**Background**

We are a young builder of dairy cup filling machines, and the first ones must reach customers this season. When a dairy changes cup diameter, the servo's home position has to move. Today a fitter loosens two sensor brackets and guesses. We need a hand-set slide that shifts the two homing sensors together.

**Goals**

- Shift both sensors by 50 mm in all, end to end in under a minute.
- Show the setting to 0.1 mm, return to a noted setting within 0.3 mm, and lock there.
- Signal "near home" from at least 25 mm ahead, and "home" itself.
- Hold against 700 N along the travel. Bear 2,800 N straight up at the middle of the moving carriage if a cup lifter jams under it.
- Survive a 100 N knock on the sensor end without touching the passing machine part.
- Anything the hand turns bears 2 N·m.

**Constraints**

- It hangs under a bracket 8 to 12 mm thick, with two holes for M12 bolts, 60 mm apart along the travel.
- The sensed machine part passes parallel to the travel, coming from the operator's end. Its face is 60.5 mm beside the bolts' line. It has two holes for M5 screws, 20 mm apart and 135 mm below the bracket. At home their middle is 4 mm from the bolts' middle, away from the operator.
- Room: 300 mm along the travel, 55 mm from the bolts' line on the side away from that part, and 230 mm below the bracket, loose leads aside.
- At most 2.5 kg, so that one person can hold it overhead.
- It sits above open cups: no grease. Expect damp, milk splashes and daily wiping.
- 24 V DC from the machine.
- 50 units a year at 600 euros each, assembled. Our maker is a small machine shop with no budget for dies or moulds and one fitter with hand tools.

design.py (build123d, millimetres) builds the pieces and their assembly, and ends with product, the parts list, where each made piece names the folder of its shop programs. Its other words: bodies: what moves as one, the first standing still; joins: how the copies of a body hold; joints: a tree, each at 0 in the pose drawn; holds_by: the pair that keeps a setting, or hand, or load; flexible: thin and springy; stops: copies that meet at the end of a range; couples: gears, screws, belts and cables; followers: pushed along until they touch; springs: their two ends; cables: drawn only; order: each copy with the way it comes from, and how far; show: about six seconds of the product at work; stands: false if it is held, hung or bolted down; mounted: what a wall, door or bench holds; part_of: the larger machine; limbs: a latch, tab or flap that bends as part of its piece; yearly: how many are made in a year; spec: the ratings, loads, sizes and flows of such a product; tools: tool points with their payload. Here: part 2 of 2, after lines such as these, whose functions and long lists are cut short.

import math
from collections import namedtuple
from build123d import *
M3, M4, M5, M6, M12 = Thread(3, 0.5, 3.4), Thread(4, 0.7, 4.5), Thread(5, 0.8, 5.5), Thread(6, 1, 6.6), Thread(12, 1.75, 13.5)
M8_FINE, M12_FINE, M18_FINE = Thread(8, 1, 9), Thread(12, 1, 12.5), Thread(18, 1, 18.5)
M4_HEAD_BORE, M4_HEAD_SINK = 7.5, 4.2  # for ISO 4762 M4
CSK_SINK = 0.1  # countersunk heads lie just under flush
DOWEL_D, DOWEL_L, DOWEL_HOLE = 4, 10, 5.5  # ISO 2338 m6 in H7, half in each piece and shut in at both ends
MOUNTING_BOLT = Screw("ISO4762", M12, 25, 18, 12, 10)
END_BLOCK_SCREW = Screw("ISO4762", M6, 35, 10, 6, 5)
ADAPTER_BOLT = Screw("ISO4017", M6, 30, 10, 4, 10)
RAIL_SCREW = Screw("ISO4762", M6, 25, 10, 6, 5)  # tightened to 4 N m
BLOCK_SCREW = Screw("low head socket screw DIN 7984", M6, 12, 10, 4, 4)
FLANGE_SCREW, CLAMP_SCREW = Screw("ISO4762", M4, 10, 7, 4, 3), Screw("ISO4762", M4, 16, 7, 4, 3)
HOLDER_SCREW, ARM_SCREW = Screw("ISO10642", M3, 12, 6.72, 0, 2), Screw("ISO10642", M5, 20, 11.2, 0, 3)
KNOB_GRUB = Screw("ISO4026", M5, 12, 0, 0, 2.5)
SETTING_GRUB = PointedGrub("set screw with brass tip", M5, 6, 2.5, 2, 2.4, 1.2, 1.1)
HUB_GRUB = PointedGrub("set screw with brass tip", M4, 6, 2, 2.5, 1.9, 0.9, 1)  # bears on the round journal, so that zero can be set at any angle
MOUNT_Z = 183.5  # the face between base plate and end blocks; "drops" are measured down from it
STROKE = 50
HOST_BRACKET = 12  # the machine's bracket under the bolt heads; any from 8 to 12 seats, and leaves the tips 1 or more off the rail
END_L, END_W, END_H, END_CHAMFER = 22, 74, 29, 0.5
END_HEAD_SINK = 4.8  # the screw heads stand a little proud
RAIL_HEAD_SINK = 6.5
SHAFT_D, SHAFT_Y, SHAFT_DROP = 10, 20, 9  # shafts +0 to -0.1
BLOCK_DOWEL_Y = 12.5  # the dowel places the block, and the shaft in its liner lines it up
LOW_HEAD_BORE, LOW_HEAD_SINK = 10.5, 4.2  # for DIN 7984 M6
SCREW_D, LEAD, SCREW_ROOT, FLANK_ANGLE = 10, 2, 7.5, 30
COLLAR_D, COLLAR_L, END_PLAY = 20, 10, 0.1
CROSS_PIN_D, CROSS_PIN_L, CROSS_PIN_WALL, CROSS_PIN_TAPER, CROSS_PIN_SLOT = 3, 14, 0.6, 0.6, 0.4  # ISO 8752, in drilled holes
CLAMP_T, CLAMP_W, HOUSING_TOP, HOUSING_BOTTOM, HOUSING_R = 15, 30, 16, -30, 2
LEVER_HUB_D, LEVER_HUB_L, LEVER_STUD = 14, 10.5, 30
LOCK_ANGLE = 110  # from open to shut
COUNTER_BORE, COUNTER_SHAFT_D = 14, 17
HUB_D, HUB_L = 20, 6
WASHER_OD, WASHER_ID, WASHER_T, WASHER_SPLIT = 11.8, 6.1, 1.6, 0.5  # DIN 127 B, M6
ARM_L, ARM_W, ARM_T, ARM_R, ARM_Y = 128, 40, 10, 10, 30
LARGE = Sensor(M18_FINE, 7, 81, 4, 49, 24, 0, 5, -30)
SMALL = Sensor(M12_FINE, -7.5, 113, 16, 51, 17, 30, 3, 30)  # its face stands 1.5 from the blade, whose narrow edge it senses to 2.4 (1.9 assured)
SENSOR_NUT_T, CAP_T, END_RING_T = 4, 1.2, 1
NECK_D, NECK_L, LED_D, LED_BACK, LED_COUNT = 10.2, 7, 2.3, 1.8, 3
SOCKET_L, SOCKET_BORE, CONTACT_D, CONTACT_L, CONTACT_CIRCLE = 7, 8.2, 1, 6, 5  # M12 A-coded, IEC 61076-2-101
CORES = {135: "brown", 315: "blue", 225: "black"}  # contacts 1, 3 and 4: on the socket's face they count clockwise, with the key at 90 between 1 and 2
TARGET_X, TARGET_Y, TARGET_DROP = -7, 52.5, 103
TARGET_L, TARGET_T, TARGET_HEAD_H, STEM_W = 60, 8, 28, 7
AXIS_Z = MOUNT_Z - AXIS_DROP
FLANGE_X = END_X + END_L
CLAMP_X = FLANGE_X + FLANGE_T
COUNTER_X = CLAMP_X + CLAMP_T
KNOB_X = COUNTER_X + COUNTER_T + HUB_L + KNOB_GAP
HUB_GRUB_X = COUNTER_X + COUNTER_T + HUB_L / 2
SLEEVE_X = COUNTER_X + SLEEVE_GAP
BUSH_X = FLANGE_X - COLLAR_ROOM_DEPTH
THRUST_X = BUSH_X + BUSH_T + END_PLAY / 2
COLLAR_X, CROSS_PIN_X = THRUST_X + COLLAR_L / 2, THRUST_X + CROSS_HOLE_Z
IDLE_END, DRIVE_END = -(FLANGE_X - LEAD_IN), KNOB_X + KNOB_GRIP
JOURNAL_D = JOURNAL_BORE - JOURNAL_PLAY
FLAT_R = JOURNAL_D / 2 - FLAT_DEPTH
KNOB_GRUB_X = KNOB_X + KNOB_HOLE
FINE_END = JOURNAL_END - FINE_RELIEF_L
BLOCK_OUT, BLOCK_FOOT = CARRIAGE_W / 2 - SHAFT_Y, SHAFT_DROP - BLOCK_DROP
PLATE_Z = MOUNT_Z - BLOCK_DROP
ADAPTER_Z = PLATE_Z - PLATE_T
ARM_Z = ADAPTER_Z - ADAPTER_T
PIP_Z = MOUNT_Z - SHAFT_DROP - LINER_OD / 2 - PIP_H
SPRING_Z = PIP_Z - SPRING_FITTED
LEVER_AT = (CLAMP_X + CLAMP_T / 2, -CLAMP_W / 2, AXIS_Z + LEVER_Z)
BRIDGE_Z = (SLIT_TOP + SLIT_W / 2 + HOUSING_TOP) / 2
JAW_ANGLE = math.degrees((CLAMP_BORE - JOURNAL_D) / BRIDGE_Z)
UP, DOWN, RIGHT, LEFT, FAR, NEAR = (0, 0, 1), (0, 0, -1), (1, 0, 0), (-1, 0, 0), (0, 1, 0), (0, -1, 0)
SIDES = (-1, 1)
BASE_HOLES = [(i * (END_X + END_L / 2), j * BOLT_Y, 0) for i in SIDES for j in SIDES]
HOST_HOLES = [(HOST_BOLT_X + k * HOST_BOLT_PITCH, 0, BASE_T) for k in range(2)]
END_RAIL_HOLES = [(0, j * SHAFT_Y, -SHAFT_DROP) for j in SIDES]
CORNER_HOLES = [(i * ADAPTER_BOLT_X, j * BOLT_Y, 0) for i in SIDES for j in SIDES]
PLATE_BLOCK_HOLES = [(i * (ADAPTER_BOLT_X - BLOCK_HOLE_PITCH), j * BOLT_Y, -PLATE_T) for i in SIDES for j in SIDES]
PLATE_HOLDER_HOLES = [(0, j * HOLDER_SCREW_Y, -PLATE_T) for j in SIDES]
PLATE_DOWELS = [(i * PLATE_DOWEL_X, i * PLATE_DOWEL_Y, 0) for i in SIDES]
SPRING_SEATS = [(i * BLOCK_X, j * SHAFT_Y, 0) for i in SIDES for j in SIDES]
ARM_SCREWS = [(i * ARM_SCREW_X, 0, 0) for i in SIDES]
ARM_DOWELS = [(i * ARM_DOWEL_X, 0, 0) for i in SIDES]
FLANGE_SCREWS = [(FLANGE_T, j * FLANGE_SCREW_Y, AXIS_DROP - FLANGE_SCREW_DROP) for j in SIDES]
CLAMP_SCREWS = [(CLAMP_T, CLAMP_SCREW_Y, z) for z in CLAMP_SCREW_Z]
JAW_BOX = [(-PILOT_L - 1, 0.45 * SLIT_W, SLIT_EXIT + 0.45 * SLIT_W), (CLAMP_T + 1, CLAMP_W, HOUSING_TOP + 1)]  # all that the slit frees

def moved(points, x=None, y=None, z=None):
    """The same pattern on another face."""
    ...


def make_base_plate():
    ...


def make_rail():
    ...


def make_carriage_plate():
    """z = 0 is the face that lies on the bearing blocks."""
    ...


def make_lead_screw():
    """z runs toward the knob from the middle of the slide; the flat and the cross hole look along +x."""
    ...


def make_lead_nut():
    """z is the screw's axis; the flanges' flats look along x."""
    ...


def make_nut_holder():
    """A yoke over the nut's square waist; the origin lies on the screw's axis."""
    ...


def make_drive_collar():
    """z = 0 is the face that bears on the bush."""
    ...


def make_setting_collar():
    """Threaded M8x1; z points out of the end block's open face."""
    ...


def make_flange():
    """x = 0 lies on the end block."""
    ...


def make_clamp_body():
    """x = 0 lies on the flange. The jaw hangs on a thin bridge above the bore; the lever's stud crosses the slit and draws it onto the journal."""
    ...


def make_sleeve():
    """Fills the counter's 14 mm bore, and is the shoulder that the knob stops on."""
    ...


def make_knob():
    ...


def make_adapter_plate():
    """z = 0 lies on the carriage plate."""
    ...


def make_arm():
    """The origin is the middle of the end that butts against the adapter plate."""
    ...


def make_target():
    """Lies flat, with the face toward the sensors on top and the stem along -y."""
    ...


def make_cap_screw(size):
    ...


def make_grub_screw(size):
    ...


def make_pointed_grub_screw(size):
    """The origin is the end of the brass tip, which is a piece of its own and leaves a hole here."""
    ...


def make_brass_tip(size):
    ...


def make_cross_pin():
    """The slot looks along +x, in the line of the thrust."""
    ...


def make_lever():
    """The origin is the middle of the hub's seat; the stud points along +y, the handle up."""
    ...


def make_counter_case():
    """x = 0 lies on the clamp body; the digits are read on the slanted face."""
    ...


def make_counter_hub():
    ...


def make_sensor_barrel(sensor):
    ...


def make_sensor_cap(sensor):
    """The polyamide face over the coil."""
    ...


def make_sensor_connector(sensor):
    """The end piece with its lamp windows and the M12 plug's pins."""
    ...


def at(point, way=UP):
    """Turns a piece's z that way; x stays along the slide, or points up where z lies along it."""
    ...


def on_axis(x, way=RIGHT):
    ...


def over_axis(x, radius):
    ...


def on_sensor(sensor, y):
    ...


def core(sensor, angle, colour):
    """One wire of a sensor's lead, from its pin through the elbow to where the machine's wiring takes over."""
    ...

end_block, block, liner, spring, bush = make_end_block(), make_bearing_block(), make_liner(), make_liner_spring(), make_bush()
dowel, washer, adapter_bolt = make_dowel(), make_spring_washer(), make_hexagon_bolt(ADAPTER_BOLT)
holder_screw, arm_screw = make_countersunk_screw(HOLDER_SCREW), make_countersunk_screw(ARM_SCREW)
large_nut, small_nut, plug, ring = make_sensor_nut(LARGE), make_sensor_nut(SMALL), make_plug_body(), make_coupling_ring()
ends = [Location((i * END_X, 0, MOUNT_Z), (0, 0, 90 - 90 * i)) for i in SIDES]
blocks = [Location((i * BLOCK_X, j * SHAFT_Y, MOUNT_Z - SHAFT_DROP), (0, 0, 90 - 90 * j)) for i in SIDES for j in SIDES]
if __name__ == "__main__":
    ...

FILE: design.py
    def nuts(sensor):
        return [on_sensor(sensor, y) * Rot(0, 0, sensor.nut_turn) for y in (ARM_Y - ARM_T / 2 - SENSOR_NUT_T, ARM_Y + ARM_T / 2 - sensor.pocket)]

    assembly = Compound(children=[
        Location((0, 0, MOUNT_Z)) * make_base_plate(),  # Base plate-1
        *[at((x, y, MOUNT_Z + z + HOST_BRACKET)) * make_cap_screw(MOUNTING_BOLT) for x, y, z in HOST_HOLES],  # Mounting bolt
        *[place * end_block for place in ends],  # End block
        *[at((x, y, MOUNT_Z - END_H + END_HEAD_SINK), DOWN) * make_cap_screw(END_BLOCK_SCREW) for x, y, _ in BASE_HOLES],  # End block screw
        Location((0, 0, MOUNT_Z)) * make_rail(),  # Rail-1
        *[place * at(p, RIGHT) * make_cap_screw(RAIL_SCREW) for place in ends for p in moved(END_RAIL_HOLES, x=END_L - RAIL_HEAD_SINK)],  # Rail screw
        *[on_axis(i * BUSH_X, (i, 0, 0)) * bush for i in SIDES],  # Bush
        on_axis(0) * make_lead_screw(),  # Lead screw-1
        on_axis(THRUST_X) * make_drive_collar(),  # Drive collar-1
        Location((CROSS_PIN_X, 0, AXIS_Z)) * make_cross_pin(),  # Cross pin-1
        on_axis(-COLLAR_X, LEFT) * make_setting_collar(),  # Setting collar-1
        over_axis(-COLLAR_X, M8_FINE.d / 2) * make_pointed_grub_screw(SETTING_GRUB),  # Setting grub screw-1
        over_axis(-COLLAR_X, M8_FINE.d / 2) * make_brass_tip(SETTING_GRUB),  # Setting grub tip-1
        *[place * block for place in blocks],  # Bearing block
        *[place * liner for place in blocks],  # Liner
        *[at((x, y, SPRING_Z)) * spring for x, y, _ in SPRING_SEATS],  # Liner spring
        Location((0, 0, PLATE_Z)) * make_carriage_plate(),  # Carriage plate-1
        *[at((x, y, ADAPTER_Z + LOW_HEAD_SINK), DOWN) * make_cap_screw(BLOCK_SCREW) for x, y, _ in PLATE_BLOCK_HOLES],  # Block screw
        on_axis(0) * make_lead_nut(),  # Lead nut-1
        Location((0, 0, AXIS_Z)) * make_nut_holder(),  # Nut holder-1
        *[at((x, y, ADAPTER_Z + CSK_SINK), DOWN) * holder_screw for x, y, _ in PLATE_HOLDER_HOLES],  # Holder screw
        Location((FLANGE_X, 0, AXIS_Z)) * make_flange(),  # Flange-1
        *[at((CLAMP_X - M4_HEAD_SINK, y, AXIS_Z + z), RIGHT) * make_cap_screw(FLANGE_SCREW) for _, y, z in FLANGE_SCREWS],  # Flange screw
        Location((CLAMP_X, 0, AXIS_Z)) * make_clamp_body(),  # Clamp body-1
        *[at((COUNTER_X - M4_HEAD_SINK, y, AXIS_Z + z), RIGHT) * make_cap_screw(CLAMP_SCREW) for _, y, z in CLAMP_SCREWS],  # Clamp screw
        Location(LEVER_AT) * make_lever(),  # Clamp lever-1
        on_axis(SLEEVE_X) * make_sleeve(),  # Sleeve-1
        Location((COUNTER_X, 0, AXIS_Z)) * make_counter_case(),  # Counter case-1
        on_axis(COUNTER_X) * make_counter_hub(),  # Counter hub-1
        over_axis(HUB_GRUB_X, JOURNAL_D / 2) * make_pointed_grub_screw(HUB_GRUB),  # Counter grub screw-1
        over_axis(HUB_GRUB_X, JOURNAL_D / 2) * make_brass_tip(HUB_GRUB),  # Counter grub tip-1
        on_axis(KNOB_X) * make_knob(),  # Knob-1
        over_axis(KNOB_GRUB_X, FLAT_R + KNOB_GRUB.length) * make_grub_screw(KNOB_GRUB),  # Knob grub screw-1
        Location((0, 0, ADAPTER_Z)) * make_adapter_plate(),  # Adapter plate-1
        *[at((x, y, ADAPTER_Z - DOWEL_L / 2)) * dowel for x, y, _ in PLATE_DOWELS],  # Dowel
        *[at((x, y, ARM_Z), DOWN) * washer for x, y, _ in CORNER_HOLES],  # Spring washer
        *[at((x, y, ARM_Z - WASHER_T), DOWN) * adapter_bolt for x, y, _ in CORNER_HOLES],  # Adapter bolt
        Location((0, ARM_Y, ARM_Z)) * make_arm(),  # Arm-1
        *[at((x, ARM_Y, ARM_Z - DOWEL_L / 2)) * dowel for x, _, _ in ARM_DOWELS],  # Dowel
        *[place * Location((0, BLOCK_DOWEL_Y, BLOCK_FOOT - DOWEL_L / 2)) * dowel for place in blocks],  # Dowel
        *[at((x, ARM_Y, ADAPTER_Z - CSK_SINK)) * arm_screw for x, _, _ in ARM_SCREWS],  # Arm screw
        on_sensor(LARGE, LARGE.rear) * make_sensor_barrel(LARGE),  # Large sensor barrel-1
        on_sensor(LARGE, LARGE.rear) * make_sensor_cap(LARGE),  # Large sensor cap-1
        on_sensor(LARGE, LARGE.rear) * make_sensor_connector(LARGE),  # Large sensor connector-1
        *[place * large_nut for place in nuts(LARGE)],  # Large sensor nut
        on_sensor(SMALL, SMALL.rear) * make_sensor_barrel(SMALL),  # Small sensor barrel-1
        on_sensor(SMALL, SMALL.rear) * make_sensor_cap(SMALL),  # Small sensor cap-1
        on_sensor(SMALL, SMALL.rear) * make_sensor_connector(SMALL),  # Small sensor connector-1
        *[place * small_nut for place in nuts(SMALL)],  # Small sensor nut
        *[on_sensor(sensor, sensor.rear) * plug for sensor in (LARGE, SMALL)],  # Plug body
        *[on_sensor(sensor, sensor.rear) * ring for sensor in (LARGE, SMALL)],  # Coupling ring
        at((TARGET_X, TARGET_Y + TARGET_T, MOUNT_Z - TARGET_DROP), NEAR) * make_target(),  # Target-1
    ])


def copies(name, *numbers):
    return [f"{name}-{n}" for n in numbers or (1,)]


def put(names, way, travel, **more):
    return {"put": names, "from": way, "travel": travel, **more}


def made(folder, finish, material="aluminium 6061-T6"):
    return {"folder": folder, "material": material, "finish": finish}


def bought(size, finish="stainless steel"):
    return {"bought": f"{size.standard} M{size.thread.d}x{size.length}", "finish": finish}


def threaded(thread, start, end, male=True):
    return [{"male": male, "d": thread.d, "pitch": thread.pitch, "from": start, "to": end}]


def pointed(size):
    return {"bought": f"{size.standard} M{size.thread.d} x {size.length}, socket {size.key}", "material": "stainless steel", "finish": "stainless steel",
            "threads": threaded(size.thread, [0, 0, size.point_l], [0, 0, size.length])}


def brass_tipped(name, size):
    return {f"{name} grub screw": pointed(size), f"{name} grub tip": {"bought": pointed(size)["bought"], "material": "brass", "finish": "brass"}}


def sensor_parts(size, sensor, name, grams, connector_finish):
    length = sensor.face - sensor.rear
    return {
        f"{size} sensor barrel": {"bought": name, "material": "brass", "finish": "#3fbf55 paint", "grams": grams,
                                  "threads": threaded(sensor.thread, [0, 0, END_RING_T], [0, 0, length - CAP_T])},
        f"{size} sensor cap": {"bought": name, "material": "PA6-GF30", "finish": "black plastic", "grams": 0.3},
        f"{size} sensor connector": {"bought": name, "material": "brass", "finish": connector_finish, "grams": 6,
                                     "threads": threaded(M12_FINE, [0, 0, -NECK_L], [0, 0, -NECK_L - SOCKET_L])},
        f"{size} sensor nut": {"bought": f"thin panel nut M{sensor.thread.d}x1, hexagon {sensor.nut_af}, 4 thick, brass", "material": "brass", "finish": "#d9a421 brass",
                               "threads": threaded(sensor.thread, [0, 0, 0], [0, 0, SENSOR_NUT_T], male=False)},
    }


def sensor_unit(size):
    return [f"{size} sensor {part}-1" for part in ("barrel", "cap", "connector")]


FOUR = (1, 2, 3, 4)
BLACK_STAINLESS = "#1c1c1c stainless steel"
COUNTER = "mechanical position counter, 4 digits, 2.0 a turn, hollow shaft 14"
PLUG = "moulded angled sensor plug M12 A, 4 contacts, with lead, 250 V 4 A"

product = {
    "name": "Hand-set lead screw slide with two homing sensors",
    "yearly": 50,
    "part_of": "cup filling machine",
    "stands": False,
    "mounted": ["Base plate-1", *copies("Mounting bolt", 1, 2), "Target-1"],
    "pieces": {
        "Base plate": made("base_plate", "#a9b9c9 anodised aluminium"),
        "End block": made("end_block", "#9c9c9c anodised aluminium"),
        "Rail": made("rail", "#b5c3d2 hard anodised aluminium", "aluminium 6063-T6"),  # the stock comes with this coat
        "Bearing block": made("bearing_block", "#aab2f5 anodised aluminium"),
        "Liner spring": made("liner_spring", "stainless steel", "stainless spring steel 301"),
        "Carriage plate": made("carriage_plate", "#737a78 anodised aluminium"),
        "Lead screw": {**made("lead_screw", "stainless steel", "stainless steel 303"),  # cold-drawn bar, which yields at 400 MPa
                       "threads": threaded(M8_FINE, [0, 0, IDLE_END], [0, 0, FINE_END])},
        "Lead nut": made("lead_nut", "#e6dfc0 plastic", "acetal (POM)"),
        "Nut holder": made("nut_holder", "#737a78 anodised aluminium"),
        "Drive collar": made("drive_collar", "stainless steel", "stainless steel 303"),
        "Setting collar": {**made("setting_collar", "stainless steel", "stainless steel 303"),
                           "threads": threaded(M8_FINE, [0, 0, COLLAR_L / 2], [0, 0, -COLLAR_L / 2], male=False)},
        "Flange": made("flange", "#505050 anodised aluminium"),
        "Clamp body": made("clamp_body", "#586262 hard anodised aluminium", "aluminium 7075-T6"),  # a hard pull on the lever, 5 N m, gives 260 MPa in the jaw's bridge
        "Sleeve": made("sleeve", "stainless steel", "stainless steel 303"),
        "Knob": made("knob", "#a9b9c9 anodised aluminium"),
        "Adapter plate": made("adapter_plate", "#a9b9c9 anodised aluminium"),
        "Arm": made("arm", "#cd695c anodised aluminium"),
        "Target": made("target", "#a9b9c9 stainless steel", "stainless steel 430"),  # ferritic: it bears washing and is sensed like mild steel
        "Mounting bolt": bought(MOUNTING_BOLT, BLACK_STAINLESS),
        "End block screw": bought(END_BLOCK_SCREW),
        "Rail screw": bought(RAIL_SCREW),
        "Block screw": {**bought(BLOCK_SCREW), "material": "stainless steel", "threads": threaded(M6, [0, 0, 0], [0, 0, -BLOCK_SCREW.length])},
        "Holder screw": bought(HOLDER_SCREW),
        "Flange screw": bought(FLANGE_SCREW),
        "Clamp screw": bought(CLAMP_SCREW),
        "Arm screw": bought(ARM_SCREW),
        "Adapter bolt": bought(ADAPTER_BOLT, BLACK_STAINLESS),
        "Spring washer": {"bought": "spring lock washer M6, DIN 127 B, 6.1 x 11.8 x 1.6", "material": "stainless steel 301", "finish": "#dcb9a0 stainless steel", "grams": 0.86},
        "Cross pin": {"bought": f"slotted spring pin ISO 8752 {CROSS_PIN_D} x {CROSS_PIN_L}, heavy duty, martensitic stainless, 6.32 kN", "material": "stainless steel 420",
                      "finish": "stainless steel", "grams": 0.46, "flexible": True},
        **brass_tipped("Setting", SETTING_GRUB),
        **brass_tipped("Counter", HUB_GRUB),
        "Knob grub screw": bought(KNOB_GRUB),
        "Dowel": {"bought": "ISO2338 4x10", "finish": "stainless steel"},
        "Bush": {"bought": "flanged plain bush 8 x 10 x 5.5, flange 15, plastic", "material": "filled pa6 with solid lubricant", "finish": "dark grey plastic", "grams": 0.37},
        "Liner": {"bought": "open ribbed plain bearing liner 10 x 12 x 28, preload type, for a size 10 double rail", "material": "acetal (POM)", "finish": "#30323c plastic",
                  "grams": 0.9, "flexible": True},
        "Clamp lever": {"bought": "adjustable clamping lever M6 x 30, lever 45 mm, zinc", "material": "zinc", "finish": "#3a3a38 paint", "grams": 38,
                        "threads": threaded(M6, [0, 0, 0], [0, LEVER_STUD, 0])},
        "Counter case": {"bought": COUNTER, "material": "PA6-GF30", "finish": "#ff5a0a plastic", "grams": 38},
        "Counter hub": {"bought": COUNTER, "material": "steel", "finish": "#ff5a0a paint", "grams": 20,
                        "threads": threaded(M4, [HUB_D / 2, 0, HUB_GRUB_X - COUNTER_X], [COUNTER_BORE / 2, 0, HUB_GRUB_X - COUNTER_X], male=False)},
        **sensor_parts("Large", LARGE, "inductive sensor M18x1, flush, 8 mm, PNP normally open, 10 to 30 V DC, 200 mA", 36, "#ececec paint"),
        **sensor_parts("Small", SMALL, "inductive sensor M12x1, quasi-flush, 6 mm, PNP normally open, 10 to 30 V DC, 200 mA", 14, "#9aa0e0 paint"),
        "Plug body": {"bought": PLUG, "material": "PBT-GF30", "finish": "#b0b0b0 plastic", "grams": 8},
        "Coupling ring": {"bought": PLUG, "material": "brass", "finish": "#a6a6a6 nickel", "grams": 5,
                          "threads": threaded(M12_FINE, [0, 0, -NECK_L], [0, 0, -NECK_L - SOCKET_L], male=False)},
    },
    "bodies": {
        "frame": ["Base plate-1"],
        "spindle": ["Lead screw-1", "Drive collar-1", "Cross pin-1", "Setting collar-1", "Setting grub screw-1", "Setting grub tip-1", "Sleeve-1",
                    "Counter hub-1", "Counter grub screw-1", "Counter grub tip-1", "Knob-1", "Knob grub screw-1"],
        "carriage": ["Carriage plate-1", *copies("Bearing block", *FOUR), *copies("Liner", *FOUR), *copies("Liner spring", *FOUR), *copies("Block screw", *FOUR),
                     "Lead nut-1", "Nut holder-1", *copies("Holder screw", 1, 2), "Adapter plate-1", *copies("Dowel", *range(1, 9)), *copies("Spring washer", *FOUR),
                     *copies("Adapter bolt", *FOUR), "Arm-1", *copies("Arm screw", 1, 2), *sensor_unit("Large"), *sensor_unit("Small"), *copies("Large sensor nut", 1, 2),
                     *copies("Small sensor nut", 1, 2), *copies("Plug body", 1, 2), *copies("Coupling ring", 1, 2)],
        "lever": ["Clamp lever-1"],
    },
    "joins": [*[[f"Bush-{n}", f"End block-{n}", "press"] for n in (1, 2)],
              *[[f"Liner-{n}", f"Bearing block-{n}", "snap"] for n in FOUR],
              ["Cross pin-1", "Drive collar-1", "press"], ["Cross pin-1", "Lead screw-1", "press"]],
    "joints": [
        {"name": "knob", "type": "hinge", "on": "frame", "moves": "spindle", "at": [0, 0, AXIS_Z], "axis": RIGHT,
         "range": [-180 * STROKE / LEAD, 180 * STROKE / LEAD], "holds_by": ["Clamp body-1", "Lead screw-1"]},
        {"name": "travel", "type": "slide", "on": "frame", "moves": "carriage", "at": [0, 0, MOUNT_Z - SHAFT_DROP], "axis": RIGHT, "range": [-STROKE / 2, STROKE / 2]},
        # The stud turns in the jaw's thread, and the jaw follows so that the hub stays seated; the range leaves out their spring once shut
        {"name": "lock", "type": "screw", "on": "jaw", "moves": "lever", "at": LEVER_AT, "axis": FAR, "pitch": M6.pitch, "range": [0, LOCK_ANGLE]},
    ],
    "limbs": [{"name": "jaw", "of": "Clamp body-1", "box": JAW_BOX,
               "at": [CLAMP_X + CLAMP_T / 2, 0, AXIS_Z + BRIDGE_Z], "axis": LEFT, "range": [0, JAW_ANGLE]}],
    "couples": [{"follows": "travel", "drive": "knob", "ratio": -LEAD / 360, "between": ["Lead nut-1", "Lead screw-1"]}],
    "followers": [{"joint": "jaw", "between": ["Clamp lever-1", "Clamp body-1"], "toward": -1}],
    "springs": [{"copy": f"Liner spring-{n}", "from": ["carriage", [x, y, SPRING_Z]], "to": ["carriage", [x, y, PIP_Z]]} for n, (x, y, _) in zip(FOUR, SPRING_SEATS)],
    "stops": [{"joint": "travel", "at": -STROKE / 2, "between": ["Carriage plate-1", "End block-1"]},
              {"joint": "travel", "at": STROKE / 2, "between": ["Carriage plate-1", "End block-2"]},
              {"joint": "jaw", "at": JAW_ANGLE, "between": ["jaw", "Lead screw-1"]}],
    "tools": [{"on": "Arm-1", "at": [LARGE.x, LARGE.face, ARM_Z - LARGE.drop], "payload_kg": 0.15}],  # the hanging leads
    # Supply: one rail, 24 V DC (PELV) from the machine's control cabinet and fused there at 1 A; 0.43 A at most (15 mA idle and 200 mA of load for each sensor).
    # Large sensor: first lead, 3 x 0.34 mm2; pin 1 brown +24 V, pin 3 blue 0 V, pin 4 black to an input of the machine's controller.
    # Small sensor: second lead, wired alike; pin 4 black to the home input of the servo drive.
    # The slide has no motor, brake coil, fan or stop button. Both leads go on in a free loop that allows the whole stroke
    "cables": [core(sensor, angle, colour) for sensor in (LARGE, SMALL) for angle, colour in CORES.items()],
    "order": [
        # The slide is built on its back. The blocks go on the rail first, which keeps them in line while their screws are tightened.
        {"put": ["Rail-1"]},
        *[step for n, way in zip(FOUR, (LEFT, LEFT, RIGHT, RIGHT)) for step in (
            {"group": f"bearing {n}", "steps": [{"put": [f"Bearing block-{n}"]}, put([f"Dowel-{n + 4}"], DOWN, 10), put([f"Liner-{n}"], RIGHT, 32)]},
            put([f"@bearing {n}"], way, 65))],
        put(copies("Liner spring", *FOUR), DOWN, 12),
        {"group": "spindle", "steps": [{"put": ["Lead screw-1"]}, put(["Lead nut-1"], LEFT, 96, lead=LEAD, at=[0, 0, AXIS_Z])]},
        {"group": "plate", "steps": [{"put": ["Carriage plate-1"]}, put(copies("Dowel", 1, 2), DOWN, 10), put(["@spindle"], UP, 20), put(["Nut holder-1"], UP, 20),
                                     put(copies("Holder screw", 1, 2), DOWN, 20)]},
        put(["@plate"], DOWN, 25),
        put(copies("Block screw", 2, 4), DOWN, 16),
        put(copies("Block screw", 1, 3), DOWN, 16),
        *[step for n, way in ((1, LEFT), (2, RIGHT)) for step in (
            {"group": f"end {n}", "steps": [{"put": [f"End block-{n}"]}, put([f"Bush-{n}"], way, 20)]},
            put([f"@end {n}"], way, 100),
            put(copies("Rail screw", 2 * n - 1, 2 * n), way, 35))],
        put(["Drive collar-1"], RIGHT, 90),
        put(["Cross pin-1"], UP, 25),
        put(["Base plate-1"], UP, 20),
        put(copies("End block screw", *FOUR), DOWN, 45),
        put(["Setting collar-1"], LEFT, 20),
        put(["Setting grub screw-1", "Setting grub tip-1"], UP, 35),
        put(["Flange-1"], RIGHT, 80),
        put(copies("Flange screw", 1, 2), RIGHT, 20),
        {"group": "clamp", "steps": [{"put": ["Clamp body-1"]}, put(["Clamp lever-1"], NEAR, 35)]},  # on the slide, the flange is in the way of a full turn
        put(["@clamp"], RIGHT, 75),
        put(copies("Clamp screw", 1, 2), RIGHT, 25),
        put(["Sleeve-1"], RIGHT, 55),
        put(["Counter case-1", "Counter hub-1"], RIGHT, 60),
        put(["Counter grub screw-1", "Counter grub tip-1"], UP, 15),
        put(["Knob-1"], RIGHT, 25),
        put(["Knob grub screw-1"], UP, 20),
        {"group": "arm", "steps": [{"put": ["Arm-1"]}, put(copies("Dowel", 3, 4), UP, 10), put(["Adapter plate-1"], UP, 10), put(copies("Arm screw", 1, 2), UP, 25)]},
        put(["@arm"], DOWN, 15),
        *[step for n in FOUR for step in (
            {"group": f"bolt {n}", "steps": [{"put": [f"Adapter bolt-{n}"]}, put([f"Spring washer-{n}"], UP, 32)]},
            put([f"@bolt {n}"], DOWN, 35))],
        *[step for n, size in ((1, "Large"), (2, "Small")) for step in (
            put([f"{size} sensor nut-2"], FAR, 10),
            put(sensor_unit(size), NEAR, 30),
            put([f"{size} sensor nut-1"], NEAR, 40),
            put([f"Plug body-{n}", f"Coupling ring-{n}"], NEAR, 15))],
        put(copies("Mounting bolt", 1, 2), UP, 25),
        put(["Target-1"], FAR, 15),
    ],
    "show": [{"move": {"knob": 180 * STROKE / LEAD}, "seconds": 1.5},
             {"move": {"knob": -180 * STROKE / LEAD}, "seconds": 2.5},
             {"move": {"knob": 0}, "seconds": 1.5},
             {"move": {"lock": LOCK_ANGLE}, "seconds": 0.7}],
    "spec": {
        "grams": 2070,
        "size": [265, None, None],
        "volts": 24,
        "work": [{"drive": "knob", "by": "hand", "out": "travel", "travel": STROKE}],
        "loads": [{"on": "Carriage plate-1", "newtons": 700, "way": RIGHT, "at": [0, 0, PLATE_Z]},
                  {"on": "Adapter plate-1", "newtons": 2800, "way": UP, "at": [0, 0, ARM_Z]},
                  {"on": "Arm-1", "newtons": 100, "way": FAR, "at": [0, ARM_Y - ARM_T / 2, ARM_Z - ARM_L + ARM_R]},
                  {"joint": "knob", "newton_metres": 2}],
        "mates": [["Base plate-1", "M12"], ["Target-1", "M5"]],
    },
}
